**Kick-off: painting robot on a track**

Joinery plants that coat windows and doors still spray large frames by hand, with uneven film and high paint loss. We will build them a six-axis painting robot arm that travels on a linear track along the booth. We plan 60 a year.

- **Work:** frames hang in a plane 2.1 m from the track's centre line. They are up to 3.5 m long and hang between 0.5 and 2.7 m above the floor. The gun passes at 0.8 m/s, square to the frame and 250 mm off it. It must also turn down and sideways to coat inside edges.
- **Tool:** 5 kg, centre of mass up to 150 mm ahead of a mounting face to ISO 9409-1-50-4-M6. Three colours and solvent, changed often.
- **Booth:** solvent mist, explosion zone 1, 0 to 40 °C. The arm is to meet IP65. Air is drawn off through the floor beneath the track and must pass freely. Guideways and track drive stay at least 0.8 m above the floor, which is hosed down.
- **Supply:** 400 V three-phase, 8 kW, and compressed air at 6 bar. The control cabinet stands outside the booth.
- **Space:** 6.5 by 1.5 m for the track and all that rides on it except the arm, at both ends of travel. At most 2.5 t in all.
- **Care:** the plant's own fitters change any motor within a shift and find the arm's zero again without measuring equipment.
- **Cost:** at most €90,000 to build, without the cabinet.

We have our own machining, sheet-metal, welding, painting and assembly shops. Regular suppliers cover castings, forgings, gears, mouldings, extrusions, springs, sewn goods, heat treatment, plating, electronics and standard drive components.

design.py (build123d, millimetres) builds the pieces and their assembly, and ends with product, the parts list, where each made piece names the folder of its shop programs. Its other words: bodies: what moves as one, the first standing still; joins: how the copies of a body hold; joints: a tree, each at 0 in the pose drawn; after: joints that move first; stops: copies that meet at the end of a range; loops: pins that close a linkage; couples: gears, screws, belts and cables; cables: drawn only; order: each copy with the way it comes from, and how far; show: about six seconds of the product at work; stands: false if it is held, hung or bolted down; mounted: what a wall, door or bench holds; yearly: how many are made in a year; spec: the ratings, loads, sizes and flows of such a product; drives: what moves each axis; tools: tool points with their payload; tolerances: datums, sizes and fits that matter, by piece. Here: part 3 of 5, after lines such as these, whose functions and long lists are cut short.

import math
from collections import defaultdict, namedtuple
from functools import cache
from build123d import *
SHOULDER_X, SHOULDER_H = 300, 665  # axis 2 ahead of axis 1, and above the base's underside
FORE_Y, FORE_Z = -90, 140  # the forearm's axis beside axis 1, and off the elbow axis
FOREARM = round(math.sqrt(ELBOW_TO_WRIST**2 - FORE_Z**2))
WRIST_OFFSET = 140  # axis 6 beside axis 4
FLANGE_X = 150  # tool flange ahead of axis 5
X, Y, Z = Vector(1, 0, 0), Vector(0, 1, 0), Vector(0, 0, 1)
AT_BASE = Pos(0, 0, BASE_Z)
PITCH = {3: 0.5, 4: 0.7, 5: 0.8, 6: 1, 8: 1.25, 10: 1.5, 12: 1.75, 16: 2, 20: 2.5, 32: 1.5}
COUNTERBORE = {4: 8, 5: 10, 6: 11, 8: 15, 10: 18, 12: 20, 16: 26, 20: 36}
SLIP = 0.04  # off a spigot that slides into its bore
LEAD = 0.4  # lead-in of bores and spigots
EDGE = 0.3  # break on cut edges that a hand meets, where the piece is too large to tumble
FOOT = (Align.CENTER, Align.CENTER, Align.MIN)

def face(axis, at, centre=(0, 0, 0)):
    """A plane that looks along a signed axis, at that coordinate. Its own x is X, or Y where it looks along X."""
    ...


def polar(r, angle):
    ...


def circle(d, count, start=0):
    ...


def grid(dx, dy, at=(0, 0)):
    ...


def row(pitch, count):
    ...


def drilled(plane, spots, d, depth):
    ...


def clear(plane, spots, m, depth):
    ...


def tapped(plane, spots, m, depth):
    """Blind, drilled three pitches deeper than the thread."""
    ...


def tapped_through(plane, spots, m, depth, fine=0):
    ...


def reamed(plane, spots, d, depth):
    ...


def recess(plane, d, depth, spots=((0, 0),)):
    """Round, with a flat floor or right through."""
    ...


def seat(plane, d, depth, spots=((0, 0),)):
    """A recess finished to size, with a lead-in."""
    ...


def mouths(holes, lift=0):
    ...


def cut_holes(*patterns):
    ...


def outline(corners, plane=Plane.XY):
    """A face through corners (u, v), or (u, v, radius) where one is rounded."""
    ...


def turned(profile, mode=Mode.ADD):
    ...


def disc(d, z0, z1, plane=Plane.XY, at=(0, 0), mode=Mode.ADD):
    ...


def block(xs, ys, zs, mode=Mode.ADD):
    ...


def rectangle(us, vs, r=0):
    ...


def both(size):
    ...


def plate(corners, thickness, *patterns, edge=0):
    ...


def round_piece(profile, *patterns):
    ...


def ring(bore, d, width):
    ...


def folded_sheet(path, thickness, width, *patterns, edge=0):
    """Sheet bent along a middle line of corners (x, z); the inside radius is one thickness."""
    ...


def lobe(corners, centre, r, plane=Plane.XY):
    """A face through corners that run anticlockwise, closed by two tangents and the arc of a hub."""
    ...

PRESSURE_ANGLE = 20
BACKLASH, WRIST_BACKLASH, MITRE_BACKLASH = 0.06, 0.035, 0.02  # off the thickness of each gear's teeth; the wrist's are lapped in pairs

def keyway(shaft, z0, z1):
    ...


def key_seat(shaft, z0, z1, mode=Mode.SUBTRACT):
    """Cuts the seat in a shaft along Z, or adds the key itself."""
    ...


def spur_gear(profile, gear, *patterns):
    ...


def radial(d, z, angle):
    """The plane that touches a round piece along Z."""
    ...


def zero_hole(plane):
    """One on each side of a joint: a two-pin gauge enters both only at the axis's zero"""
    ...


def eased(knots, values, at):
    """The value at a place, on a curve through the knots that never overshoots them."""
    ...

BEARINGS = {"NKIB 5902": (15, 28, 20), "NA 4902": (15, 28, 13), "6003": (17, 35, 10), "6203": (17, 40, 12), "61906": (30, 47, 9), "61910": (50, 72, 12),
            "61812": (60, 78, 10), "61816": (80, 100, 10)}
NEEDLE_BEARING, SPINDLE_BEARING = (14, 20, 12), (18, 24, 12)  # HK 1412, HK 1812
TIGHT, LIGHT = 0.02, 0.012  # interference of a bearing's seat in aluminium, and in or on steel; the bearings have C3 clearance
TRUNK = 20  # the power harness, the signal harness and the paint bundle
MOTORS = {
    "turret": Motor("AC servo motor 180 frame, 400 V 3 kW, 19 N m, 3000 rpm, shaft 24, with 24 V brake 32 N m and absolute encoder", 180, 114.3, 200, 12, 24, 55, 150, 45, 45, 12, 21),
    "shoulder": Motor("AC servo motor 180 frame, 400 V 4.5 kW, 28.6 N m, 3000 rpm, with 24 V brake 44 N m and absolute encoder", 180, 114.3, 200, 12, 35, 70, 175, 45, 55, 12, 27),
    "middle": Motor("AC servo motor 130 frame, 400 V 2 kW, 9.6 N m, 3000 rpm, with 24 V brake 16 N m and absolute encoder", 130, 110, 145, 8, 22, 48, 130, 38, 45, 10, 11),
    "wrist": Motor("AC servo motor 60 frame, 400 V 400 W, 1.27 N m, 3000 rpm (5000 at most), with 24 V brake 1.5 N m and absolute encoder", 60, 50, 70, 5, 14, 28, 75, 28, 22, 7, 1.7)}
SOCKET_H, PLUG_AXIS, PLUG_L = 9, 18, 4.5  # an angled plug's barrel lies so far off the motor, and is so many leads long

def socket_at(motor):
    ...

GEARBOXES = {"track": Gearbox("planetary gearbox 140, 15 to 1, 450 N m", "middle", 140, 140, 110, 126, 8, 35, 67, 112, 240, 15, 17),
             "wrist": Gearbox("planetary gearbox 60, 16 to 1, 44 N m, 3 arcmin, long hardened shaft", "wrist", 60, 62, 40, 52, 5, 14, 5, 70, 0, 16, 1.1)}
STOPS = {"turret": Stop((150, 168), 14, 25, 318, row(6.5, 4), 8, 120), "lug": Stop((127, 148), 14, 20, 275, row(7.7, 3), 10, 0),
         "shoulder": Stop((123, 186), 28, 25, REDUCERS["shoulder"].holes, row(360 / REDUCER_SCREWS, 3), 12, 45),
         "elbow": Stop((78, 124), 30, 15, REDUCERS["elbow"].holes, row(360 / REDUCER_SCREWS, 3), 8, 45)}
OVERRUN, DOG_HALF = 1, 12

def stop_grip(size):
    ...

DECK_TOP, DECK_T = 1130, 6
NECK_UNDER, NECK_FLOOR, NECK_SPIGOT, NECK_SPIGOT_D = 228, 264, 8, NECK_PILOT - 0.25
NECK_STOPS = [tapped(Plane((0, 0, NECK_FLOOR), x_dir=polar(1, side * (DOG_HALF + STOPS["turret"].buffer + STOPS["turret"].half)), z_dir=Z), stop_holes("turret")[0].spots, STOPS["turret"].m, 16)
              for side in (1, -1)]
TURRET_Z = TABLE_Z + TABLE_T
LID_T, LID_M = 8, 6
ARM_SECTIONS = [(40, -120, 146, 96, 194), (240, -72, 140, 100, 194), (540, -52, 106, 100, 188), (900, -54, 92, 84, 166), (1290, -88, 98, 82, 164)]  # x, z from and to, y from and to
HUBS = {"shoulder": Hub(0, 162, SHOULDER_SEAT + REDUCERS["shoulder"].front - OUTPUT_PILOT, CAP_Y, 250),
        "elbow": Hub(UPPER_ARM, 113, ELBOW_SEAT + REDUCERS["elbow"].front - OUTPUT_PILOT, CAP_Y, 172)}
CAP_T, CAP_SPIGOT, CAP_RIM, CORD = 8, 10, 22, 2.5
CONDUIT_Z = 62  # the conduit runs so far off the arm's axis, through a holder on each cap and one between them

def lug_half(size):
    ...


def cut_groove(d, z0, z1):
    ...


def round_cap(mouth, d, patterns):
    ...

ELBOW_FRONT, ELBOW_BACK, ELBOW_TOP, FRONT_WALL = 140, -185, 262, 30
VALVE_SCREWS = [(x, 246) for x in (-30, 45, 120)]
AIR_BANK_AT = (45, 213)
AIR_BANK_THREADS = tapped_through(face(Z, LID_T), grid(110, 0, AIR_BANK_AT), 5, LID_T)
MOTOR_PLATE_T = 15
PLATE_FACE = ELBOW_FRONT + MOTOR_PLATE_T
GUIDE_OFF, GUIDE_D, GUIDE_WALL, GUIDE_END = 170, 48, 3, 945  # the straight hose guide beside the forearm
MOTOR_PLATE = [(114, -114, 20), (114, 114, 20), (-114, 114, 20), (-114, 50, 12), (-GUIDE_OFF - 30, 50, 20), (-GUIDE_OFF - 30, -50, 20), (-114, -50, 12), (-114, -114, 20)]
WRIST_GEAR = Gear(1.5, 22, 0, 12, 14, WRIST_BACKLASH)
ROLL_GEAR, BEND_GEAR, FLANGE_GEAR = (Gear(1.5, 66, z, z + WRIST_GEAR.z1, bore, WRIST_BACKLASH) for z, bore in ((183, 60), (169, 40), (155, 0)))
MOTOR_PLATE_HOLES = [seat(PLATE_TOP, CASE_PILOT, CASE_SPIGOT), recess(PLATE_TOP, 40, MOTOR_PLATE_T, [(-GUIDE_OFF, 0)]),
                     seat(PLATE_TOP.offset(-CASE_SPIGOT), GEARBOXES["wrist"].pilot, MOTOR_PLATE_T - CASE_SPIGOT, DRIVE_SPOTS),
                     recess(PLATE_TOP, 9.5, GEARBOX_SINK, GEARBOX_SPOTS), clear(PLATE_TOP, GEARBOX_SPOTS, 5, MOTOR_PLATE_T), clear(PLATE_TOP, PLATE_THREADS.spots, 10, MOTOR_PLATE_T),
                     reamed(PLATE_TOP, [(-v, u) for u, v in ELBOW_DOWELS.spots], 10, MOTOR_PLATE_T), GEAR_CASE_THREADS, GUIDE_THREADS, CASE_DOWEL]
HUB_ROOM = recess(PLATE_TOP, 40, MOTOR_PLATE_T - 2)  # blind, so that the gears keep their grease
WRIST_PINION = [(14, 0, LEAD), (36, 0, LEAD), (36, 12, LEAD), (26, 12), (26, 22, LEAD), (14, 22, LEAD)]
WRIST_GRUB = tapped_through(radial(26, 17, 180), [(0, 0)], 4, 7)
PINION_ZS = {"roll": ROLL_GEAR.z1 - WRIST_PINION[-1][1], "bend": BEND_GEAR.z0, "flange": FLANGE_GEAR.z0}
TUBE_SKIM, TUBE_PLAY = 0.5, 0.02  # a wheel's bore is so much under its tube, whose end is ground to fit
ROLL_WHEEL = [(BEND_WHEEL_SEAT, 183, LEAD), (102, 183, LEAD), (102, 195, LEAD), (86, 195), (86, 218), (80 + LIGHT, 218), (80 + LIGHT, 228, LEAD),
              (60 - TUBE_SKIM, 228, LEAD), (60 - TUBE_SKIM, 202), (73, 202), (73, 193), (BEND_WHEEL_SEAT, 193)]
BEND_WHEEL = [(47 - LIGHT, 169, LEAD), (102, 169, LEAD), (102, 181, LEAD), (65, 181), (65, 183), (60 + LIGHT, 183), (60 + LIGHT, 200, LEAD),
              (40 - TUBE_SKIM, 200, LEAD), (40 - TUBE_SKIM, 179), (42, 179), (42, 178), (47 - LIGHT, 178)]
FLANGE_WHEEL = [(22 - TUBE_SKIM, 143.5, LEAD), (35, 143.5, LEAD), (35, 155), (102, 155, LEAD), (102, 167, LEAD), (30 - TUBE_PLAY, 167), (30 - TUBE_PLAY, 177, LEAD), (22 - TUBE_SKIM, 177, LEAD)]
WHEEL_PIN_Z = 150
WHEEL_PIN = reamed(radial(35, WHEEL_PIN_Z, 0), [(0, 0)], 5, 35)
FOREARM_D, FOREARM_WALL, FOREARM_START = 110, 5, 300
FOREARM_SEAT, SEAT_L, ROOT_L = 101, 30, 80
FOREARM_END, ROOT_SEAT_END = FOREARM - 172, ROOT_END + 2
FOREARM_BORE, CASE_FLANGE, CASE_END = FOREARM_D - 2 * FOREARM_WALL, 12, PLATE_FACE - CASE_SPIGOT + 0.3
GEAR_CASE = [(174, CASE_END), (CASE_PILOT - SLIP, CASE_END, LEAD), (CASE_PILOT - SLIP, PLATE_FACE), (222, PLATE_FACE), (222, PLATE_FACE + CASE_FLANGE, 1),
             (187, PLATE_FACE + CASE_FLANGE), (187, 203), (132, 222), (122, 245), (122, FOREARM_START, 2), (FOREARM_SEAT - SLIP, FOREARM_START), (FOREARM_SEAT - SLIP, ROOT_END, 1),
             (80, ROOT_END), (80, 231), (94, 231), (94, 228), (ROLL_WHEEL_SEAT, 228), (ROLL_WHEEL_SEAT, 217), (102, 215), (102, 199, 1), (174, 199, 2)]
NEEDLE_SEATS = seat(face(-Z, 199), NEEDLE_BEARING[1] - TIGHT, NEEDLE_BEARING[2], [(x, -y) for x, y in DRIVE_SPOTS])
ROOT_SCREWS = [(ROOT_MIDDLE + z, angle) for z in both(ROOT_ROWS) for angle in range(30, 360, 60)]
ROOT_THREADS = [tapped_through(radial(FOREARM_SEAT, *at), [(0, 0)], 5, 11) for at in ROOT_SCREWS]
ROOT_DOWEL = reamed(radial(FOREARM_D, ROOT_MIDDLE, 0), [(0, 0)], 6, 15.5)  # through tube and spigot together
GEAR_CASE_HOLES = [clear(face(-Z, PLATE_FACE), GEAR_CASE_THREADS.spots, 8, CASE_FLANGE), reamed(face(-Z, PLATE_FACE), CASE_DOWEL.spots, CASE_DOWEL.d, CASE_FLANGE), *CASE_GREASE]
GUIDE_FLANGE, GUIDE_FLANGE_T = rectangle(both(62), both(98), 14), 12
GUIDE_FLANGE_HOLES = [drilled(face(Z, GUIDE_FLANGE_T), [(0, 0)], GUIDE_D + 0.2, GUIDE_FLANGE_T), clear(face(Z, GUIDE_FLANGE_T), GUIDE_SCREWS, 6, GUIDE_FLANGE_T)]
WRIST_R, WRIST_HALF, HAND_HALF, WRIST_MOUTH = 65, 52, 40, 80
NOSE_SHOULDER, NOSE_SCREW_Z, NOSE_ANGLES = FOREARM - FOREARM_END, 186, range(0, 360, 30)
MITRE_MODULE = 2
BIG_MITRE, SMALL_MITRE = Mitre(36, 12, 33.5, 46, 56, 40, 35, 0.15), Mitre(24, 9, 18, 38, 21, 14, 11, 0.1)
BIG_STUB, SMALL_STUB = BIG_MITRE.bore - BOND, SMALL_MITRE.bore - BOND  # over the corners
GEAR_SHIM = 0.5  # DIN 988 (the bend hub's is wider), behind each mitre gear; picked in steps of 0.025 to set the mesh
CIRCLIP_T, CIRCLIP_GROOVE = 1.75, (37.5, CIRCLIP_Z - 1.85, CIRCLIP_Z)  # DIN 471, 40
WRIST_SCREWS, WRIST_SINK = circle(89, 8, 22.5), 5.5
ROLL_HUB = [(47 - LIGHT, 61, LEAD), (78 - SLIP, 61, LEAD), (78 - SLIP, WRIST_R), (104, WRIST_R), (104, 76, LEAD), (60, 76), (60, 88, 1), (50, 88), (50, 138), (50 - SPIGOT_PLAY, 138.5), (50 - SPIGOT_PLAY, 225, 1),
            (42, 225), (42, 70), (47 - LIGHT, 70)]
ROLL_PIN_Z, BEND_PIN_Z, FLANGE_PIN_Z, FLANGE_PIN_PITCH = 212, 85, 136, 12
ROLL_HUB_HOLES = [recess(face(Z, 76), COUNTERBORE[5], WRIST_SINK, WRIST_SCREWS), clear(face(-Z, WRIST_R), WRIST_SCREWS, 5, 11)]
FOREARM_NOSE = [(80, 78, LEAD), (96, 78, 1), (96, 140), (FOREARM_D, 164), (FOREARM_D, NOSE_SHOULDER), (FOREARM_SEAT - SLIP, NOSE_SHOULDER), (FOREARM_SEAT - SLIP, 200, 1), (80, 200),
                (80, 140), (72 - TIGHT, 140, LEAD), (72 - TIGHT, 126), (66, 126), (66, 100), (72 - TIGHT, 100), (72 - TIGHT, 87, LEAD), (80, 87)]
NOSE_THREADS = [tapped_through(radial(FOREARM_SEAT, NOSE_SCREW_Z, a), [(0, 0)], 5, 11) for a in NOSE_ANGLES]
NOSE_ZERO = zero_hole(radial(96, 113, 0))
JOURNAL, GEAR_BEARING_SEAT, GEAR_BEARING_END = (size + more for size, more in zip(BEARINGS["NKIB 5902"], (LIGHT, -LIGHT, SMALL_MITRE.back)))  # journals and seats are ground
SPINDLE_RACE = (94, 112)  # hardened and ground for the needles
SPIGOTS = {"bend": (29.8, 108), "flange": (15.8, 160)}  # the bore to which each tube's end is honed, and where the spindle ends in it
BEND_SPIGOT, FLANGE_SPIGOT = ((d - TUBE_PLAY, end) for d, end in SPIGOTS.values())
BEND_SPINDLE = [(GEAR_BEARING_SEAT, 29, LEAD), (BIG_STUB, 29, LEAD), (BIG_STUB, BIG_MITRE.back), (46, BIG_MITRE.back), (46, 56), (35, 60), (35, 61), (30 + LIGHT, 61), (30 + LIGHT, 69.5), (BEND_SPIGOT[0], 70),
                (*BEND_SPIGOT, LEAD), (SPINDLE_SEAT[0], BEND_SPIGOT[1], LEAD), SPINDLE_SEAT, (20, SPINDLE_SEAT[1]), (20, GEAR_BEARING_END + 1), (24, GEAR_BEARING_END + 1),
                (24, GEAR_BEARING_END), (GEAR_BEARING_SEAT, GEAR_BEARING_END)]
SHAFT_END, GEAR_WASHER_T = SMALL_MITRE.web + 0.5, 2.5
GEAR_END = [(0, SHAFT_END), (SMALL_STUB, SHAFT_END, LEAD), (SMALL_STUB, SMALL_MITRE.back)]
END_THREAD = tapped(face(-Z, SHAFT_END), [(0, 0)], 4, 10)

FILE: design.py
FLANGE_SPINDLE = [*GEAR_END, (JOURNAL, SMALL_MITRE.back), (JOURNAL, GEAR_BEARING_END), (17.5, GEAR_BEARING_END), (17.5, SPINDLE_RACE[0] - 2),
                  *((SPINDLE_BEARING[0], z) for z in SPINDLE_RACE), (FLANGE_SPIGOT[0], SPINDLE_RACE[1]), (*FLANGE_SPIGOT, LEAD), (0, FLANGE_SPIGOT[1])]
Tube = namedtuple("Tube", "d wall start end pin pin_z key seat_end")
DRIVE_TUBES = {"roll": Tube(60, 5, 204, FOREARM - 138, 6, FOREARM - ROLL_PIN_Z, (207, 225), 231), "bend": Tube(40, 5.5, 181, FOREARM - 70, 6, FOREARM - BEND_PIN_Z, (183.5, 201.5), 204),
               "flange": Tube(22, 3.5, 143.5, FOREARM - SPINDLE_RACE[1], 5, FOREARM - FLANGE_PIN_Z, None, 180)}
FOREARM_HOLES = [clear(radial(FOREARM_D, *at), [(0, 0)], 5, FOREARM_WALL + 1) for at in [(FOREARM - NOSE_SCREW_Z, a) for a in NOSE_ANGLES] + ROOT_SCREWS]


def cross_hole(d, z, pin, angle=0):
    return reamed(radial(d, z, angle), [(0, 0)], pin, d)


def pin_ring(d, z):
    return [cross_hole(d, z, 6, angle) for angle in (0, 90)]


def pin_row(d, z):
    return [cross_hole(d, z + off, DRIVE_TUBES["flange"].pin, angle) for off, angle in zip(row(FLANGE_PIN_PITCH, 3), (0, 90, 0))]


def tube_holes(size):
    tube = DRIVE_TUBES[size]
    return pin_ring(tube.d, tube.pin_z) if tube.key else [*pin_row(tube.d, tube.pin_z), cross_hole(tube.d, WHEEL_PIN_Z, tube.pin)]


def honed_end(size):
    """The bore that takes a spindle: diameter, from and to."""
    return SPIGOTS[size][0], FOREARM - SPIGOTS[size][1] - 2, DRIVE_TUBES[size].end


def make_motor_plate():
    return plate(MOTOR_PLATE, MOTOR_PLATE_T, *MOTOR_PLATE_HOLES, HUB_ROOM)


def make_wrist_pinion():
    return spur_gear(WRIST_PINION, WRIST_GEAR, WRIST_GRUB)

def spacer_profile(size):
    """From the collar of the gearbox's shaft to the pinion."""
    low, high = GEARBOXES["wrist"].collar, PINION_ZS[size] - ELBOW_FRONT
    return [(WRIST_GEAR.bore, low, LEAD), (24, low, LEAD), (24, high, LEAD), (WRIST_GEAR.bore, high, LEAD)]


def make_pinion_spacer(size):
    with BuildPart() as part:
        turned(spacer_profile(size))
        keyway(WRIST_GEAR.bore, 0, PINION_ZS[size])
    return part.part


def make_roll_wheel():
    return spur_gear(ROLL_WHEEL, ROLL_GEAR)


def make_bend_wheel():
    return spur_gear(BEND_WHEEL, BEND_GEAR)


def make_flange_wheel():
    return spur_gear(FLANGE_WHEEL, FLANGE_GEAR, WHEEL_PIN)


def make_gear_case():
    return round_piece(GEAR_CASE, NEEDLE_SEATS, *GEAR_CASE_HOLES, *ROOT_THREADS, ROOT_DOWEL)


def make_forearm_tube():
    return round_piece([(FOREARM_SEAT, FOREARM_START), (FOREARM_D, FOREARM_START), (FOREARM_D, FOREARM_END), (FOREARM_SEAT, FOREARM_END), (FOREARM_SEAT, FOREARM_END - SEAT_L),
                        (FOREARM_BORE, FOREARM_END - SEAT_L), (FOREARM_BORE, ROOT_SEAT_END), (FOREARM_SEAT, ROOT_SEAT_END)], *FOREARM_HOLES, ROOT_DOWEL)


def make_forearm_nose():
    return round_piece(FOREARM_NOSE, *NOSE_THREADS, NOSE_ZERO)


def make_drive_tube(size):
    tube = DRIVE_TUBES[size]
    with BuildPart() as part:
        disc(tube.d - TUBE_SKIM - TUBE_PLAY, tube.start, tube.seat_end)
        disc(tube.d, tube.seat_end, tube.end)
        disc(tube.d - 2 * tube.wall, tube.start, tube.end, mode=Mode.SUBTRACT)
        if size in SPIGOTS:
            disc(*honed_end(size), mode=Mode.SUBTRACT)
        cut_holes(*tube_holes(size))
        if tube.key:
            key_seat(tube.d, *tube.key)
    return part.part


def make_roll_hub():
    return round_piece(ROLL_HUB, *ROLL_HUB_HOLES, *pin_ring(50, ROLL_PIN_Z))


def square(side):
    return outline(rectangle(both(side), both(side)))


def shaft_square(mitre):
    return square(mitre.flats - mitre.room)


def cut_flats(mitre, plane=Plane.XY):
    extrude(plane * (square(2 * mitre.bore) - shaft_square(mitre)), mitre.back, dir=plane.z_dir, mode=Mode.SUBTRACT)


def gear_shaft(profile, mitre, *patterns):
    """A turned shaft with the square of a mitre gear, and the large gear's circlip groove."""
    with BuildPart() as part:
        turned(profile)
        if mitre is BIG_MITRE:
            cut_groove(*CIRCLIP_GROOVE)
        cut_flats(mitre)
        cut_holes(*patterns)
    return part.part


def make_bend_spindle():
    return gear_shaft(BEND_SPINDLE, BIG_MITRE, *pin_ring(30, BEND_PIN_Z))


def make_flange_spindle():
    return gear_shaft(FLANGE_SPINDLE, SMALL_MITRE, END_THREAD, *pin_row(SPIGOTS["flange"][0], FLANGE_PIN_Z))


def make_hose_guide():
    return round_piece(rectangle((GUIDE_D - 2 * GUIDE_WALL, GUIDE_D), (0, GUIDE_END - PLATE_FACE), EDGE))


def make_guide_flange():
    return plate(GUIDE_FLANGE, GUIDE_FLANGE_T, *GUIDE_FLANGE_HOLES)


def make_mitre_gear(gear):
    """Straight teeth on a 45 degree cone whose apex is the origin. They stand a quarter pitch off +X, so that two alike mesh."""
    m, cone = MITRE_MODULE, MITRE_MODULE * gear.count / math.sqrt(2)
    small, lean = 1 - gear.width / cone, math.tan(math.radians(PRESSURE_ANGLE))

    def heel(height, across=0):
        return Vector((cone + height) / math.sqrt(2), across, (cone - height) / math.sqrt(2))

    flank = [(h, math.pi * m / 4 - MITRE_BACKLASH / 2 - h * lean - 2 * max(h, -m / 2) ** 2 / cone) for h in (m * k for k in (-1.4, -0.5, -0.25, 0, 0.25, 0.5, 1))]
    bore = Face(Wire.make_circle(gear.bore / 2)) & square(gear.flats)
    corners = [heel(h, w) for h, w in flank] + [heel(h, -w) for h, w in flank[::-1]]
    tooth = Solid.make_loft([Wire.make_polygon([p * f for p in corners]) for f in (small + 0.005, 0.995)], ruled=True)
    root = heel(-1.25 * m)
    with BuildPart() as part:
        turned([(0, gear.web), (2 * root.X * small - 1, gear.web), (2 * root.X * small, root.Z * small), (2 * root.X, root.Z), (2 * root.X - 4, root.Z + 2),
                (gear.hub, root.Z + 2), (gear.hub, gear.back - GEAR_SHIM), (0, gear.back - GEAR_SHIM)])
        add([Rot(0, 0, 360 * (k + 0.25) / gear.count) * tooth for k in range(gear.count)])
        extrude(bore, gear.back, dir=Z, mode=Mode.SUBTRACT)
    return part.part


def make_circlip():
    with BuildPart() as part:
        disc(46.5, 0, CIRCLIP_T)
        disc(CIRCLIP_GROOVE[0], 0, CIRCLIP_T, mode=Mode.SUBTRACT)
        block((-30, 0), both(4), (0, CIRCLIP_T), Mode.SUBTRACT)
    return part.part


# ---------------------------------------------------------------- wrist: two right-angle housings side by side
BOSS_D, BOSS_END, HUB_FACE = 100, 86, WRIST_OFFSET - HAND_HALF
CAP_SCREWS = circle(106, 4, 45)
NECK_FACE = face(-X, -WRIST_R)
ROLL_HUB_THREADS = tapped(NECK_FACE, WRIST_SCREWS, 5, 12)
ROLL_CAP_THREADS = tapped(face(Y, WRIST_HALF), CAP_SCREWS, 4, 10)
ROLL_HOUSING_HOLES = [seat(face(Y, WRIST_HALF), WRIST_MOUTH, WRIST_HALF + 44), seat(face(Y, -44), 72 - TIGHT, 14), ROLL_CAP_THREADS,
                      seat(face(-Y, -BOSS_END), 80, 9), seat(face(-Y, 9 - BOSS_END), 72 - TIGHT, 13), recess(face(-Y, -64), 66, 6), seat(NECK_FACE, 78, 58), ROLL_HUB_THREADS]
BEND_HUB_THREADS = tapped(face(Y, HAND_HALF), WRIST_SCREWS, 5, 12)
BEND_CAP_THREADS = tapped(face(-Y, -HAND_HALF), CAP_SCREWS, 4, 10)
SNOUT_THREADS = tapped(face(X, WRIST_R), circle(68, 6), 5, 12)
BEND_HOUSING_HOLES = [seat(face(-Y, -HAND_HALF), WRIST_MOUTH, 70), BEND_CAP_THREADS, seat(face(Y, HAND_HALF), 54, 10), BEND_HUB_THREADS, seat(face(X, WRIST_R), 54, 38), SNOUT_THREADS]
FAR_BEARING_END = WRIST_OFFSET - SMALL_MITRE.back - BEARINGS["NA 4902"][2]
# The bend hub's journal ends inside its inner bearing, so that the gear bears on that ring through a shim as wide as the gear's hub
HUB_JOURNAL_END = BIG_MITRE.back + 1
BEND_HUB = [(GEAR_BEARING_SEAT, 29, LEAD), (BIG_STUB, 29, LEAD), (BIG_STUB, HUB_JOURNAL_END), (50, HUB_JOURNAL_END, LEAD), (50, 76), (60, 76, 1), (60, 88), (104, 88, LEAD), (104, HUB_FACE),
            (54 - SLIP, HUB_FACE), (54 - SLIP, 106, LEAD), (GEAR_BEARING_SEAT, 106, LEAD), (GEAR_BEARING_SEAT, FAR_BEARING_END), (24, FAR_BEARING_END), (24, GEAR_BEARING_END), (GEAR_BEARING_SEAT, GEAR_BEARING_END)]
BEND_HUB_HOLES = [recess(face(-Z, 88), COUNTERBORE[5], WRIST_SINK, WRIST_SCREWS), clear(face(Z, HUB_FACE), WRIST_SCREWS, 5, 12)]
CROSS_END = [*GEAR_END, (JOURNAL, SMALL_MITRE.back)]
CROSS_SHAFT = [*CROSS_END, (JOURNAL, GEAR_BEARING_END), (19, GEAR_BEARING_END), (19, FAR_BEARING_END), (JOURNAL, FAR_BEARING_END), *((c[0], WRIST_OFFSET - c[1], *c[2:]) for c in CROSS_END[::-1])]
CROSS_ENDS = [face(Z, 0), face(-Z, WRIST_OFFSET)]
CROSS_THREADS = [END_THREAD, END_THREAD._replace(plane=face(Z, WRIST_OFFSET - SHAFT_END))]
SNOUT_FLANGE = 10
SNOUT = [(40 - TIGHT, 38, LEAD), (54 - SLIP, 38, 1), (54 - SLIP, WRIST_R), (79, WRIST_R), (79, WRIST_R + SNOUT_FLANGE, 1), (56, WRIST_R + SNOUT_FLANGE), (56, 136, 1),
         (35 - TIGHT, 136, LEAD), (35 - TIGHT, 118), (30, 118), (30, 52), (34, 52), (34, 50), (40 - TIGHT, 50)]
SNOUT_HOLES = clear(face(-Z, WRIST_R), circle(68, 6, 30), 5, SNOUT_FLANGE)
# ISO 9409-1-50-4-M6, turned from bar that is sold hardened and tempered to 800 MPa
TOOL_FLANGE = [*GEAR_END, (17, SMALL_MITRE.back, LEAD), (17, 128), (22, 128, LEAD), (22, 137), (63, 137, LEAD), (63, FLANGE_X, LEAD), (31.5, FLANGE_X, LEAD), (31.5, FLANGE_X - 6), (0, FLANGE_X - 6)]
TOOL_THREADS = tapped_through(face(Z, FLANGE_X), circle(50, 4, 45), 6, 13)
TOOL_DOWEL = reamed(face(Z, FLANGE_X), [(0, 25)], 6, 10.5)
WRIST_CAP_HOLES = [recess(face(Z, CAP_T), COUNTERBORE[4], 4.5, CAP_SCREWS), clear(face(Z, CAP_T), CAP_SCREWS, 4, CAP_T)]
ROLL_ZEROS, BEND_ZERO = [zero_hole(face(Z, WRIST_R)), zero_hole(face(X, WRIST_R, (0, -38, 0)))], zero_hole(face(-Z, -WRIST_R, (0, 20, 0)))
SNOUT_ZERO, TOOL_ZERO = zero_hole(radial(56, 105, 180)), zero_hole(radial(63, 143.5, 180))


def housing_outline(side, half, plane=Plane.XY):
    return lobe([(side * WRIST_R, -side * half), (side * WRIST_R, side * half)], (0, 0), WRIST_R, plane)


def make_roll_housing():
    with BuildPart() as part:
        extrude(housing_outline(-1, WRIST_HALF, Plane.XZ), WRIST_HALF, both=True)
        disc(BOSS_D, 0, BOSS_END, Plane.XZ)
        cut_holes(*ROLL_HOUSING_HOLES, *ROLL_ZEROS)
    return part.part


def make_bend_housing():
    with BuildPart() as part:
        extrude(housing_outline(1, HAND_HALF, Plane.XZ), HAND_HALF, both=True)
        cut_holes(*BEND_HOUSING_HOLES, BEND_ZERO)
    return part.part


def make_bend_hub():
    return gear_shaft(BEND_HUB, BIG_MITRE, *BEND_HUB_HOLES)


def make_bend_hub_shim():
    return ring(BIG_MITRE.bore + 0.1, BIG_MITRE.hub, GEAR_SHIM)


def make_cross_shaft():
    with BuildPart() as part:
        turned(CROSS_SHAFT)
        for end in CROSS_ENDS:
            cut_flats(SMALL_MITRE, end)
        cut_holes(*CROSS_THREADS)
    return part.part


def make_wrist_snout():
    return round_piece(SNOUT, SNOUT_HOLES, SNOUT_ZERO)


def make_tool_flange():
    return gear_shaft(TOOL_FLANGE, SMALL_MITRE, END_THREAD, TOOL_THREADS, TOOL_DOWEL, TOOL_ZERO)


def make_wrist_cap():
    return round_cap(WRIST_MOUTH, 2 * WRIST_R - 1, WRIST_CAP_HOLES)


# ---------------------------------------------------------------- paint gear: valve box on the elbow, regulator and gun on the flange
VALVE_XS, VALVE_ZS, VALVE_DEPTH, VALVE_T, HOOD_T = (-84, 178), (190, 360), 79.5, 3, 1.5
VALVE_AT = (sum(VALVE_XS) / 2, sum(VALVE_ZS) / 2)
VALVE_L, VALVE_W = VALVE_XS[1] - VALVE_XS[0], VALVE_ZS[1] - VALVE_ZS[0]
VALVE_TRAY_W, LOCK_AT = VALVE_W - 2 * HOOD_T - 0.6, (0, 52)
VALVE_PATH = [(side * (VALVE_L - VALVE_T) / 2, z) for side, z in ((-1, VALVE_DEPTH - 2 * HOOD_T), (-1, VALVE_T / 2), (1, VALVE_T / 2), (1, VALVE_DEPTH - 2 * HOOD_T))]
HOOD_PATH = [(side * (VALVE_W - HOOD_T) / 2, z) for side, z in ((-1, 1), (-1, VALVE_DEPTH - HOOD_T / 2), (1, VALVE_DEPTH - HOOD_T / 2), (1, 1))]
VALVE_FLOOR = face(Z, VALVE_T, (-VALVE_AT[0], -VALVE_AT[1]))
HOSE_D = 28
HOSE_OUT = (-55, FORE_Z + GUIDE_OFF)
HOSE_IN, VALVE_LEAD_AT = (-55, 277), (20, 280)  # both come over the top of the elbow housing
CHANGER_HOLES = clear(VALVE_FLOOR, [(-15, 275), (-15, 325)], 5, VALVE_T)
ISLAND_HOLES = clear(VALVE_FLOOR, grid(90, 0, (115, 295)), 5, VALVE_T)
LOCK_HOLE = clear(face(Z, VALVE_T), [LOCK_AT], 5, VALVE_T)
LOCK_POST = (5, VALVE_DEPTH - HOOD_T - VALVE_T, 10)
VALVE_GLAND = drilled(VALVE_FLOOR, [VALVE_LEAD_AT], 12.5, VALVE_T)
VALVE_HOLES = [clear(VALVE_FLOOR, VALVE_SCREWS, LID_M, VALVE_T), drilled(VALVE_FLOOR, [HOSE_IN], TRUNK + 1, VALVE_T), drilled(VALVE_FLOOR, [HOSE_OUT], HOSE_D + 2, VALVE_T),
               VALVE_GLAND, CHANGER_HOLES, ISLAND_HOLES, LOCK_HOLE, clear(VALVE_FLOOR, AIR_BANK_THREADS.spots, 5, VALVE_T)]
HOOD_HOLE = clear(face(Z, VALVE_DEPTH), [(LOCK_AT[1], -LOCK_AT[0])], 5, HOOD_T)
VALVE_FOOT = 5
ADAPTER_T, GUN_ARM_T = 10, 15
ADAPTER = [(0, -5), (31.5 - SLIP, -5, LEAD), (31.5 - SLIP, 0), (66, 0, LEAD), (66, ADAPTER_T, 1), (0, ADAPTER_T)]
ADAPTER_HOLES = [clear(face(Z, ADAPTER_T), TOOL_THREADS.spots, 6, ADAPTER_T), reamed(face(-Z, 0), [(u, -v) for u, v in TOOL_DOWEL.spots], 6, 7)]
GUN_ARM = [(FLANGE_X + ADAPTER_T, -20), (190, -20, 15), (262, 62, 15), (300, 62, 10), (300, 25, 8), (365, 25, 8), (365, 88, 15), (225, 88, 25), (175, 24, 10), (FLANGE_X + ADAPTER_T, 24)]
REGULATOR_AT, GUN_AT, NOZZLE = (216, 44), (345, 52), (428, -32)
REGULATOR_THREADS = tapped(face(-Z, 0, REGULATOR_AT), [(-9, 11), (9, -11)], 5, 12)
GUN_THREADS = tapped(face(-Z, 0, GUN_AT), [(-18, 0), (8, 0)], 5, 12)
GUN_ARM_HOLES = [clear(h.plane, h.spots, 5, GUN_ARM_T) for h in (REGULATOR_THREADS, GUN_THREADS)]
GUN_MID, AIR_CAP_L = 26, 30  # the gun's axis off the arm


def make_valve_tray():
    return folded_sheet(VALVE_PATH, VALVE_T, VALVE_TRAY_W, *VALVE_HOLES)


def make_valve_hood():
    return folded_sheet(HOOD_PATH, HOOD_T, VALVE_L, HOOD_HOLE, edge=EDGE)


def make_hood_washer():
    return plate(rectangle(both(32), both(32), 3), HOOD_T, clear(face(Z, HOOD_T), [(0, 0)], 5, HOOD_T))


def make_colour_changer():
    """A manifold over the two hose openings, with four pneumatic paint valves and through ports for the air"""
    with BuildPart() as part:
        extrude(outline(rectangle((-76, -38), (197, 340), 3), VALVE_FLOOR), 36, dir=Z)
        extrude(outline(rectangle((-40, -5), (262, 338)), VALVE_FLOOR), VALVE_FOOT, dir=Z)
        for z in row(34, 4):
            disc(28, 36, 66, VALVE_FLOOR, (-57, 268 + z))
        cut_holes(clear(VALVE_FLOOR.offset(VALVE_FOOT), CHANGER_HOLES.spots, 5, VALVE_FOOT))
    return part.part


def make_valve_island():
    """Six pilot valves: three colours, solvent, trigger and a spare"""
    with BuildPart() as part:
        extrude(outline(rectangle((62, 168), (265, 325), 4), VALVE_FLOOR), VALVE_FOOT, dir=Z)
        for x in row(12, 6):
            extrude(outline(rectangle((110 + x, 120 + x), (268, 322)), VALVE_FLOOR), 45, dir=Z)
        cut_holes(clear(VALVE_FLOOR.offset(VALVE_FOOT), ISLAND_HOLES.spots, 5, VALVE_FOOT))
    return part.part


def make_air_bank():
    """Three proportional valves set the paint regulator's pilot, the atomising air and the fan air"""
    at = Plane(VALVE_FLOOR.location * Pos(*AIR_BANK_AT, 0))
    with BuildPart() as part:
        extrude(outline(rectangle(both(124), both(38), 4), at), VALVE_FOOT, dir=Z)
        for x in row(32, 3):
            extrude(outline(rectangle((x - 15, x + 15), both(36), 3), at), 68, dir=Z)
        cut_holes(clear(VALVE_FLOOR.offset(VALVE_FOOT), AIR_BANK_THREADS.spots, 5, VALVE_FOOT))
    return part.part


def make_gun_adapter():
    return round_piece(ADAPTER, *ADAPTER_HOLES)


def make_gun_arm():
    return plate(GUN_ARM, GUN_ARM_T, *GUN_ARM_HOLES)


def make_paint_regulator():
    x, y = REGULATOR_AT
    with BuildPart() as part:
        disc(52, 0, 36, at=REGULATOR_AT)
        disc(62, 36, 44, at=REGULATOR_AT)
        with Locations((x, y, 44)):
            Cone(26, 12, 14, align=FOOT)
        disc(HOSE_D + 2, -40, 0, face(Y, y, (x, 0, 18)))  # takes the five lines of the hose
        disc(14, 0, 46, face(Y, y, (x + 8, 0, 18)))  # outlet
        disc(12, -34, 42, face(X, x, (0, y, 18)))
        disc(13, -8, 42, face(Y, y, (x - 32, 0, 18)))  # atomising air
        disc(13, 0, 42, face(Y, y, (x - 12, 0, 18)))  # fan air
        cut_holes(REGULATOR_THREADS)
    return part.part


def make_spray_gun():
    """Manifold above, gun body below, with the needle's knob behind it."""
    x, y = GUN_AT
    barrel = face(X, 0, (0, NOZZLE[1], GUN_MID))
    with BuildPart() as part:
        extrude(outline(rectangle((x - 32, x + 44), (y - 36, y + 32), 22)), 2 * GUN_MID - 4, dir=Z)
        disc(44, 0, 2 * GUN_MID + 6, at=(x + 8, y - 2))
        disc(20, 0, 2 * GUN_MID + 14, at=(x + 8, y - 2))
        block((x - 16, x + 34), (NOZZLE[1], y), (GUN_MID - 18, GUN_MID + 18))
        disc(50, x - 26, NOZZLE[0] - AIR_CAP_L, barrel)
        disc(34, x - 44, x, barrel)
        disc(18, x - 58, x, barrel)
        disc(16, x - 50, x, face(X, 0, (0, y - 8, GUN_MID)))
        disc(30, -10, y + 4, face(Y, 0, (x - 52, 0, GUN_MID)))  # paint filter
        disc(13, y, y + 36, face(Y, 0, (x - 52, 0, GUN_MID)))
        for air in (-20, -4):
            disc(13, y, y + 44, face(Y, 0, (x + air, 0, GUN_MID)))
        cut_holes(GUN_THREADS)
    return part.part


def make_air_cap():
    with BuildPart() as part:
        turned([(0, 0), (38, 0), (38, 16, 2), (26, 16), (22, 22), (4, 22), (2, 25), (0, 25)])
        for side in (1, -1):
            block(sorted((side * 9, side * 16)), both(9), (14, AIR_CAP_L))
    return part.part


# ---------------------------------------------------------------- fabric covers, each of two panels
CLOTH = 0.5  # coated antistatic polyester
HEM_SNAP = 1  # a hem runs through the corners of the net that lie this near to it
STRAP_T, CUFF_CORD = 2.5, 3
BUCKLE, BUCKLE_BAR = (44, 28, 3), 8
BUCKLE_FACET, STRAP_TAIL = 28, 40  # which of an arm strap's 48 facets bears its buckle; the loose end above it

# A sleeve's rows: place along it, then from and to across it, from and to in y, and how square the section is.
# A hood's rings: y, then corners (x, z). A fold: its two ends (x, z), its bow, width and height.
SKIRT_ROWS = [(DECK_TOP, -436, 430, -496, 432, 2.3), (1160, -436, 428, -496, 432, 2.3), (1320, -368, 378, -505, 400, 2.3), (1400, -322, 358, -505, 380, 2.25),
              (1580, -304, 318, -500, 350, 2.05), (1685, -318, 340, -450, 340, 2.05), (1810, -262, 296, -325, 290, 2.05), (1862, -212, 212, -212, 212, 2),
              (1895, -208.6, 208.6, -208.6, 208.6, 2)]
SKIRT_FOLDS = [((60, 1790), (20, 1360), -170, 55, 34), ((-20, 1400), (370, 1480), -45, 45, 26), ((60, 1690), (340, 1670), -10, 32, 18), ((80, 1760), (320, 1750), 12, 28, 14),
               ((-380, 1215), (400, 1230), -35, 28, 15), ((-360, 1290), (380, 1310), -40, 30, 13), ((-330, 1700), (-120, 1560), 10, 36, 18), ((-130, 1850), (-290, 1420), -20, 36, 16),
               ((270, 1700), (350, 1170), 0, 42, 24), ((60, 1570), (320, 1590), -14, 28, 11), ((-210, 1690), (-90, 1725), 0, 30, 24),
               *(((x, 1160), (x, 1360), 0, 40, 20) for x in (-40, 25))]
ARM_ROWS = [(-181, -25, 30, 78, 222, 6), (-160, -88, 104, 78, 224, 6), (-100, -154, 186, 78, 226, 6), (0, -184, 224, 78, 226, 6), (110, -150, 218, 78, 226, 6),
            (222, -96, 172, 97, 197, 5), (262, -94, 168, 98, 196, 5), (330, -106, 162, 76, 216, 4), (520, -78, 140, 74, 208, 4), (690, -70, 117, 75, 194, 4.3),
            (758, -67, 108, 88, 177, 4.5), (798, -67, 108, 86, 174, 4.5), (865, -77, 117, 71, 186, 4.3), (980, -100, 138, 66, 186, 4),
            (1150, -106, 156, 69, 216, 5), (1300, -132, 156, 70, 226, 6), (1375, -108, 118, 70, 226, 6), (1416, -62, 66, 70, 224, 6), (1430, -20, 20, 70, 222, 6)]
ARM_STRAPS = [(222, 262), (758, 798)]
ARM_FOLDS = [((275, 125), (745, 80), 6, 18, -13), ((275, 60), (745, 45), -8, 18, -14), ((275, -10), (745, 5), 8, 18, -13), ((280, -65), (620, -40), 0, 16, -10),
             ((812, 70), (1200, 135), 0, 20, -12), ((812, 20), (1160, 30), 10, 22, -12), ((812, -30), (1150, -75), 0, 20, -11), ((20, 215), (212, 130), 0, 18, -11)]
FOREARM_ROWS = [(226, -86, 86, -86, 86, 2), (262, -76, 76, -76, 76, 2), (300, -66, 66, -66, 66, 2), (345, -64, 64, -64, 64, 2), (445, -60, 60, -60, 60, 2), (455, -64, 64, -64, 64, 2),
                (650, -60, 61, -61, 61, 2), (1000, -61, 60, -62, 62, 2), (1260, -59, 59, -59, 59, 2), (1275, -63, 63, -63, 63, 2), (1290, -59, 59, -59, 59, 2), (1310, -63, 63, -63, 63, 2),
                (1336, -55, 55, -55, 55, 2), (1356, -49, 49, -49, 49, 2), (1412, -49, 49, -49, 49, 2)]
FOREARM_STRAPS = [(226, 262), (1336, 1356, 1412)]
GUIDE_STRAP_AT, GUIDE_STRAP_W, GUIDE_STRAP_D = 340, 38, GUIDE_D + 4 * STRAP_T
GUIDE_BUCKLE = radial(GUIDE_STRAP_D, GUIDE_STRAP_W / 2, 270)
FOREARM_FOLDS = [((880, -35), (1240, 30), 8, 14, 7), ((1000, -42), (1290, -5), 0, 12, 6), ((440, 20), (900, 5), 10, 16, 5), ((760, 38), (1080, 40), 0, 12, 4)]
WRIST_ROWS = [(4, -71, 71, -53, 45, 9), (45, -62, 66, -53, 45, 9), (80, -48, 60, -50, 46, 5), (110, -37, 54, -42, 42, 2.6), (135, -30, 30, -30, 30, 2)]
WRIST_FOLDS = [((70, -30), (128, 10), 4, 8, 4), ((70, 30), (128, 18), 4, 8, 4)]

TURRET_WAYS = (215, 195, 175, 158, 140, 118, 90, 45, 0, -40, -68, -92, -112, -130)  # where each corner of a ring runs to on a round hem
TURRET_RINGS = [
    (66, [(SHOULDER_X + u, v) for u, v in (polar(191, a) for a in TURRET_WAYS)]),
    (64, [(-225, -262), (-236, -120), (-232, 30), (-185, 115), (-100, 150), (60, 168), (300, 199), (441, 141), (499, 0), (452, -130), (378, -215), (275, -262), (140, -285), (-80, -290)]),
    (48, [(-243, -275), (-252, -120), (-249, 36), (-200, 132), (-112, 172), (60, 184), (300, 206), (446, 146), (506, 0), (457, -135), (388, -238), (275, -286), (140, -305), (-80, -308)]),
    (0, [(-250, -282), (-258, -120), (-254, 40), (-205, 142), (-118, 184), (60, 192), (300, 210), (448, 148), (508, 0), (458, -136), (396, -250), (275, -299), (140, -315), (-80, -316)]),
    (-130, [(-214, -278), (-220, -120), (-215, 40), (-168, 135), (-92, 172), (70, 176), (300, 205), (445, 145), (505, 0), (456, -134), (393, -246), (275, -295), (140, -311), (-60, -312)]),
    (-235, [(-142, -270), (-148, -120), (-146, 40), (-118, 125), (-50, 158), (90, 168), (300, 200), (441, 141), (500, 0), (452, -130), (386, -228), (278, -272), (150, -295), (-20, -300)]),
    (-266, [(-105, -250), (-116, -120), (-114, 30), (-92, 108), (-30, 140), (105, 154), (300, 186), (431, 131), (486, 0), (442, -120), (376, -196), (282, -232), (165, -250), (10, -270)]),
    (-335, [(80, -150), (60, -62), (58, 18), (75, 78), (120, 114), (195, 132), (300, 142), (400, 100), (442, 0), (410, -92), (356, -142), (292, -160), (222, -168), (140, -172)]),
    (-378, [(SHOULDER_X + u, v) for u, v in (polar(89.2, a) for a in TURRET_WAYS)])]
TURRET_FOLDS = [((235, -95), (350, -270), -14, 20, 17), ((320, -110), (410, -215), -8, 18, 15), ((385, -50), (455, -130), 8, 16, 13), ((30, -160), (290, -255), 26, 22, 16),
                ((150, -90), (270, -210), -8, 20, 12), ((395, 70), (490, -30), 14, 16, 12), ((-70, 120), (-95, -190), 0, 26, 10), ((-40, 95), (190, 85), -10, 22, 8)]
ELBOW_WAYS = (180, 150, 125, 105, 88, 72, 56, 42, 28, 12, -8, -45, -90, -135)
ELBOW_RINGS = [
    (48, [polar(115, a) for a in ELBOW_WAYS]),
    (46, [(-142, 0), (-176, 105), (-196, 215), (-160, 285), (-60, 310), (90, 315), (190, 310), (200, 270), (175, 215), (170, 130), (160, 15), (90, -90), (0, -124), (-88, -88)]),
    (20, [(-149, 0), (-188, 105), (-212, 218), (-175, 300), (-75, 350), (100, 355), (260, 350), (270, 300), (205, 235), (200, 135), (174, 15), (96, -96), (0, -130), (-93, -93)]),
    (-90, [(-153, 0), (-194, 105), (-226, 220), (-186, 305), (-90, 377), (110, 382), (310, 378), (362, 322), (258, 238), (275, 138), (190, 12), (99, -99), (0, -133), (-95, -95)]),
    (-195, [(-148, 0), (-187, 105), (-210, 218), (-178, 300), (-88, 373), (105, 378), (290, 372), (345, 320), (225, 238), (205, 135), (175, 12), (95, -95), (0, -128), (-92, -92)]),
    (-232, [(-136, 0), (-170, 105), (-190, 212), (-162, 285), (-78, 352), (95, 358), (225, 352), (235, 300), (185, 228), (168, 135), (152, 15), (88, -88), (0, -119), (-85, -85)]),
    (-248, [(-105, 0), (-110, 68), (-100, 135), (-65, 175), (-20, 200), (50, 200), (105, 180), (122, 140), (120, 100), (118, 55), (112, 0), (68, -68), (0, -94), (-68, -68)]),
    (-270, [polar(60.6, a) for a in ELBOW_WAYS])]
ELBOW_FOLDS = [((40, -70), (185, 50), -14, 16, 12), ((70, 130), (190, 95), 8, 16, 12), ((110, 180), (215, 140), 0, 14, 10), ((-90, 30), (-150, 230), 8, 20, 10), ((200, 260), (335, 325), 0, 16, 10),
               ((65, 40), (195, 70), 0, 13, 10), ((-35, 60), (-135, 185), 0, 14, 9)]


def girth(rows, at, seam, count, grow=0, upright=False):
    """Points round a sleeve at a place along it; it is widest at y = seam."""
    a0, a1, y0, y1, n = (eased([r[0] for r in rows], [r[k] for r in rows], at) for k in range(1, 6))
    points = []
    for c, s in circle(2, count, 90):
        full = (abs(c) ** n + abs(s) ** n) ** (-1 / n)
        across = (a0 + a1) / 2 + ((a1 - a0) / 2 + grow) * c * full
        y = seam + ((y1 - seam if s > 0 else seam - y0) + grow) * s * full
        points.append(Vector(across, y, at) if upright else Vector(at, y, across))
    return points


def sleeve(rows, seam, step, around, upright=False):
    places = [rows[0][0]]
    for a, b in zip(rows, rows[1:]):
        count = max(round(math.hypot(b[0] - a[0], b[1] - a[1]) / step), 1)
        places += [a[0] + (b[0] - a[0]) * (k + 1) / count for k in range(count)]
    return [girth(rows, at, seam, around, upright=upright) for at in places]


def hood(rings, along, between):
    loops = []
    for y, corners in rings:
        curve = Edge.make_spline([Vector(x, y, z) for x, z in corners], periodic=True)
        marks = [0, *(curve.param_at_point((x, y, z)) for x, z in corners[1:]), 1]
        loops.append(curve.positions([a + (b - a) * k / between for a, b in zip(marks, marks[1:]) for k in range(between)]))
    run = [0]
    for a, b in zip(loops, loops[1:]):
        run.append(run[-1] + math.sqrt(sum((p - q).length for p, q in zip(a, b))))
    return [[Vector(*(eased(run, values, run[-1] * k / along) for values in zip(*line))) for line in zip(*loops)] for k in range(along + 1)]


def folded(net, folds, seam, fade):
    """Raises the folds on both sides of a cover; they die out toward the seam and the hems."""
    def lift(p):
        total = 0
        for (x0, z0), (x1, z1), bow, width, height in folds:
            length = math.hypot(x1 - x0, z1 - z0)
            t = ((p.X - x0) * (x1 - x0) + (p.Z - z0) * (z1 - z0)) / length**2
            off = ((p.Z - z0) * (x1 - x0) - (p.X - x0) * (z1 - z0)) / length - 4 * bow * t * (1 - t)
            if 0 < t < 1:
                total += height * (1 - (2 * t - 1) ** 4) ** 2 * math.exp(-((off / width) ** 2))
        return total * math.tanh((p.Y - seam) / fade) ** 3
    return [[p + Y * lift(p) * min(k / 2, (len(net) - 1 - k) / 2, 1) for p in loop] for k, loop in enumerate(net)]

def lining(net):
    """The same net one cloth thickness further in."""
    normals = [[(loop[(j + 1) % len(loop)] - loop[j - 1]).cross(net[min(k + 1, len(net) - 1)][j] - net[max(k - 1, 0)][j]).normalized()
                for j in range(len(loop))] for k, loop in enumerate(net)]
    waist = len(net) // 2
    out = math.copysign(CLOTH, sum((p - net[waist][0]).dot(n) for p, n in zip(net[waist], normals[waist])))
    return [[p - n * out for p, n in zip(*pair)] for pair in zip(net, normals)]


def facets(net):
    """Triangles over a net. Each corner holds its outer and its inner point."""
    pairs = [[(*p, *q) for p, q in zip(*loops)] for loops in zip(net, lining(net))]
    triangles = []
    for low, high in zip(pairs, pairs[1:]):
        for j in range(len(low)):
            a, b, c, d = low[j - 1], low[j], high[j], high[j - 1]
            twist = [sum((p[k] - p[k + 3] - q[k] + q[k + 3]) ** 2 for k in range(3)) * math.dist(p, q) for p, q in ((a, c), (b, d))]
            triangles += [(a, b, c), (a, c, d)] if twist[0] <= twist[1] else [(a, b, d), (b, c, d)]
    return triangles


def trimmed(triangles, margin):
    """What is left of the cloth where margin(x, y, z) is positive."""
    @cache
    def side(corner):
        value = margin(*corner[:3])
        return 0 if abs(value) < HEM_SNAP else value

    kept = []
    for triangle in triangles:
        corners = []
        for p, q in zip(triangle, triangle[1:] + triangle[:1]):
            corners += [p] * (side(p) >= 0)
            if side(p) * side(q) < 0:
                p, q = sorted((p, q))
                corners.append(tuple(u + (v - u) * side(p) / (side(p) - side(q)) for u, v in zip(p, q)))
        if max(map(side, triangle)) > 0:
            kept += [(corners[0], b, c) for b, c in zip(corners[1:], corners[2:])]
    return kept


def hems(triangles):
    sides = {pair for a, b, c in triangles for pair in ((a, b), (b, c), (c, a))}
    return sorted(pair for pair in sides if pair[::-1] not in sides)


def closed(triangles):
    return Solid(Shell([Face(Wire.make_polygon(t)) for t in triangles]))


SEAMS = {"skirt": 0, "turret": 0, "arm": 135, "elbow": FORE_Y, "forearm": 0, "wrist": 0}


@cache
def cover_net(name):
    seam = SEAMS[name]
    if name == "skirt":
        return folded(sleeve(SKIRT_ROWS, seam, 28, 72, upright=True), SKIRT_FOLDS, seam, 130)
    if name == "turret":
        return folded(hood(TURRET_RINGS, 24, 6), TURRET_FOLDS, seam, 190)
    if name == "arm":
        return folded(sleeve(ARM_ROWS, seam, 44, 48), ARM_FOLDS, seam, 28)
    if name == "elbow":
        return folded(hood(ELBOW_RINGS, 22, 4), ELBOW_FOLDS, seam, 130)
    if name == "forearm":
        return folded(sleeve(FOREARM_ROWS, seam, 40, 24), FOREARM_FOLDS, seam, 22)
    return folded(sleeve(WRIST_ROWS, seam, 16, 40), WRIST_FOLDS, seam, 20)


def eye(u, v, d):
    return lambda x, y, z: math.hypot(x - u, z - v) - d / 2


def window(xs, zs):
    return lambda x, y, z: max(xs[0] - x, x - xs[1], zs[0] - z, z - zs[1])


def hub_cuff(size):
    """The line of a hem round a hub of the upper arm and its stop lug."""
    hub, reach = HUBS[size], STOPS[size].radii[1] + 2
    side = -1 if hub.x else 1
    return lobe([(hub.x + side * reach, side * way * polar(reach, lug_half(size))[1], 12) for way in (-1, 1)], (hub.x, 0), hub.r)


def around(shape, gap):
    edge = shape.outer_wire()
    return lambda x, y, z: edge.distance_to((x, z, 0)) * (-1 if shape.is_inside((x, z, 0)) else 1) - gap


NEAR, FAR = -1, 1
SKIRT_EYE = (-170, 1290, 90)
TURRET_HEM = TURRET_Z + 10
ELBOW_MOUTHS = [window((222, 400), (20, 232)), window((316, 500), (250, 400))]
OPENINGS = {("skirt", FAR): [eye(*SKIRT_EYE)],
            ("turret", NEAR): [lambda x, y, z: max(z - TURRET_HEM, min(0.5 * (x - 110) + 0.87 * (z - TURRET_HEM), 0.87 * (x - 250) + 0.5 * (z + 300)))],
            ("turret", FAR): [window((-400, 250), (-500, TURRET_HEM)), window((-200, 0), (-500, -88))],
            ("arm", NEAR): [around(hub_cuff(size), CUFF_CORD) for size in HUBS],
            ("arm", FAR): [*(eye(hub.x, 18, 150) for hub in HUBS.values()), eye(ARM_SECTIONS[2][0], CONDUIT_Z, 60)],
            ("elbow", NEAR): [*ELBOW_MOUTHS, window((VALVE_XS[0] - 12, VALVE_XS[1] + 16), (VALVE_ZS[0] - 17, VALVE_ZS[1] + 7))],
            ("elbow", FAR): [*ELBOW_MOUTHS, window((-145, 105), (140, 296))],
            ("wrist", FAR): [eye(0, 0, 110)]}


def panel_facets(name, side):
    triangles = facets(cover_net(name))
    for margin in (lambda x, y, z: side * (y - SEAMS[name]), *OPENINGS.get((name, side), [])):
        triangles = trimmed(triangles, margin)
    return triangles


def make_panel(name, side):
    """The cloth is drawn in small creased facets"""
    triangles = panel_facets(name, side)
    walls = [[p[:3] for p in t] for t in triangles] + [[p[3:] for p in t[::-1]] for t in triangles]
    edges = [t for p, q in hems(triangles) for t in ((q[:3], p[:3], p[3:]), (q[:3], p[3:], q[3:]))]
    return closed(walls + edges)


def strap(rows, seam, span, count):
    """A band of webbing drawn tight round a sleeve."""
    outer, inner = ([[tuple(p) for p in girth(rows, at, seam, count, grow)] for at in span] for grow in (STRAP_T, 0))
    loops = outer + inner[::-1]
    return closed([t for low, high in zip(loops, loops[1:] + loops[:1]) for j in range(count) for t in ((low[j - 1], low[j], high[j]), (low[j - 1], high[j], high[j - 1]))])


def make_arm_cord():
    path = Plane.XZ * hub_cuff("shoulder").outer_wire()
    with BuildPart() as part:
        with BuildSketch(Plane(path @ 0, z_dir=path % 0)):
            Circle(CUFF_CORD / 2)
        sweep(path=path)
    return part.part


def on_strap(number, facet):
    """On the outside of an arm strap, with x across the webbing."""
    (a, b), (c, d) = (girth(ARM_ROWS, at, SEAMS["arm"], 48, STRAP_T)[facet:facet + 2] for at in ARM_STRAPS[number])
    across = c + d - a - b
    return Plane((a + b + c + d) / 4, x_dir=across, z_dir=across.cross(b + d - a - c))


def buckle_turn(plane):
    """Adds the webbing's turn round the middle bar of a buckle."""
    turn = outline(rectangle(both(BUCKLE_BAR + 4), (-2, BUCKLE[2] + 2))) - outline(rectangle(both(BUCKLE_BAR), (-3, BUCKLE[2])))
    extrude(plane.location * Plane.YZ.location * turn, BUCKLE[0] / 2 - 6, both=True)


def make_guide_strap():
    with BuildPart() as part:
        add(ring(GUIDE_D, GUIDE_STRAP_D, GUIDE_STRAP_W))
        buckle_turn(GUIDE_BUCKLE)
    return part.part


def make_arm_strap(number):
    with BuildPart() as part:
        add(strap(ARM_ROWS, SEAMS["arm"], ARM_STRAPS[number], 48))
        extrude(outline(rectangle(both(34), (0, STRAP_TAIL), 4), on_strap(number, BUCKLE_FACET + 2).offset(-1)), STRAP_T)
        buckle_turn(on_strap(number, BUCKLE_FACET))
    return part.part


def make_buckle():
    with BuildPart() as part:
        extrude(outline(rectangle(both(BUCKLE[0]), both(BUCKLE[1]), 4)), BUCKLE[2], dir=Z)
        for y in both(BUCKLE_BAR + 5):
            block(both(BUCKLE[0] - 6), (y - 2.5, y + 2.5), (0, BUCKLE[2]), Mode.SUBTRACT)
    return part.part


def make_forearm_strap(number):
    return strap(FOREARM_ROWS, SEAMS["forearm"], FOREARM_STRAPS[number], 24)


# ---------------------------------------------------------------- where each copy goes, on which body, and in which order
PLACES, BODIES, JOINS, JOINTS, LOOPS, COUPLES, DRIVES = defaultdict(list), defaultdict(list), [], [], [], [], []
FLIP = Rot(180, 0, 0)
SCREW_LENGTHS = (6, 8, 10, 12, 16, 20, 25, 30, 35, 40, 45, 50, 55, 60)
GREASE_FITTINGS = ("Short grease nipple", "Set screw M6x6")
PURGE_FITTINGS = ("Purge inlet", "Purge pressure switch", "Purge outlet")  # on each of the three motor rooms


def spot(at, *point):
    return [round(v, 3) for v in (at * Pos(*point)).position]


def toward(at, way=Z):
    return [round(v, 7) for v in (at * Pos(way)).position - at.position]


def put(name, body, *places):
    names = [f"{name}-{len(PLACES[name]) + k + 1}" for k in range(len(places))]
    PLACES[name] += places
    BODIES[body] += names
    return names


def step(names, at=Pos(), way=Z, travel=100):
    return {"put": names, "from": toward(at, way), "travel": travel}


def aside(name, steps, at, way, travel):
    """Built on the bench, then fitted as one."""
    return [{"group": name, "steps": steps}, step(["@" + name], at, way, travel)]


def join(kind, first, second):
    JOINS.extend([a, b, kind] for a in first for b in second)


def screws(body, at, holes, grip, kind="Cap screw"):
    """The longest standard screws that go through a grip into these threads."""
    m, places = holes.thread, at if isinstance(at, list) else [at]
    room = grip + (max(holes.depth + 1, 6) if holes.kind == "through" else holes.thread_depth - 1.5 * PITCH[m])
    length = max(size for size in SCREW_LENGTHS if size <= room)
    names = put(f"{kind} M{m}x{length}", body, *[place * mouth for place in places for mouth in mouths(holes, grip)])
    return step(names, places[0], holes.plane.z_dir, length + 1)


def singly(together):
    return [together | {"put": [name]} for name in together["put"]]


def screwed_in(name, body, at, holes, travel=20):
    return step(put(name, body, *[at * mouth for mouth in mouths(holes)]), at, holes.plane.z_dir, travel)


def bearing(size, at, housing, shaft, way, travel=60, floats=False, bonded=False):
    """housing, shaft: (body, copy)."""
    outer, inner = put(f"Bearing {size} outer ring", housing[0], at), put(f"Bearing {size} inner ring", shaft[0], at)
    join("glue" if bonded else "press", outer, housing[1])  # anaerobic retaining compound, proof against grease
    if not floats:
        join("press", inner, shaft[1])
    return step(outer + inner, at, way, travel)


def pressed(name, body, at, into, way=Z, travel=40, kind="press"):
    names = put(name, body, at)
    join(kind, names, into)
    return step(names, at, way, travel)


def located(body, at, holes, depth, into):
    """A round pin and a diamond pin, pressed so deep into a pair of holes."""
    (u, v), (first, second) = (b - a for a, b in zip(*holes.spots)), mouths(holes, -depth)
    return [pressed("Dowel 10x24", body, at * first, into), pressed("Diamond pin", body, at * second * Rot(0, 0, math.degrees(math.atan2(v, u))), into)]


def buffers(size, body, at, middle, half):
    """Bonded to both ends of a piece that reaches half degrees to each side."""
    return [pressed(size.capitalize() + " buffer", body, at * Rot(0, 0, side * (half + STOPS[size].buffer / 2)), middle, Z, 30, "glue") for side in (1, -1)]


def axis_stop(size, body, at):
    block_of = put(size.capitalize() + " stop", body, at)
    return aside(size + " stop", [step(block_of), *buffers(size, body, at, block_of, STOPS[size].half)], at, Z, 180)


def turret_stop():
    """The buffers are bonded between the dog and the blocks, and are renewed after a crash."""
    at = AT_BASE * Pos(0, 0, NECK_FLOOR)
    dog, blocks = put("Stop dog", "carriage", at), put("Turret stop", "carriage", *[AT_BASE * holes.plane.location for holes in NECK_STOPS])
    pads = buffers("turret", "carriage", at, dog, DOG_HALF)
    JOINS.extend([*pad["put"], name, "glue"] for pad, name in zip(pads, blocks))
    return [step(blocks, travel=180), *[screws("carriage", AT_BASE, holes, stop_grip("turret")) for holes in NECK_STOPS], *aside("stop dog", [step(dog), *pads], at, Z, 180)]


def hinge(name, on, moves, at, axis=Z, span=None):
    JOINTS.append({"name": name, "type": "hinge", "on": on, "moves": moves, "at": spot(at, 0, 0, 0), "axis": toward(at, axis), **({"range": list(span)} if span else {})})


def couple(follows, drive, ratio, follower, driver, unit=False):
    COUPLES.append({"follows": follows, "drive": drive, "ratio": ratio, "between": follower + driver, **({"unit": True} if unit else {})})


def servo(size, joint, body, at, turn, rated, peak, speed):
    """A motor on its body, with the rotor on a hinge of its own; the ratings hold at the joint. The rotor is the second copy."""
    label, case = size.capitalize() + " motor", at * Rot(0, 0, turn)
    names = put(label + " stator", body, case) + put(label + " rotor", joint + " rotor", at) + put(label + " brake", body, case) + put(label + " encoder", body, case)
    hinge(joint + " rotor", body, joint + " rotor", at)
    DRIVES.append({"joint": joint, "by": names[:2], "rated": rated, "peak": peak, "speed": speed, "brake": True})
    SOCKETS[joint] = size, case * Plane(socket_at(MOTORS[size]), x_dir=Z, z_dir=X).location * Rot(0, 0, PLUG_TURNS.get(joint, 0))
    return names


def plugged(joint, body, motor):
    size, at = SOCKETS[joint]
    return pressed(PLUGS[size], body, at, motor[:1], Z, SOCKET_H + 1)


SOCKETS, PLUG_TURNS = {}, {"shoulder": 135, "elbow": 115}
PLUGS = {"turret": "Large motor plug", "shoulder": "Large motor plug", "middle": "Middle motor plug", "wrist": "Wrist motor plug"}
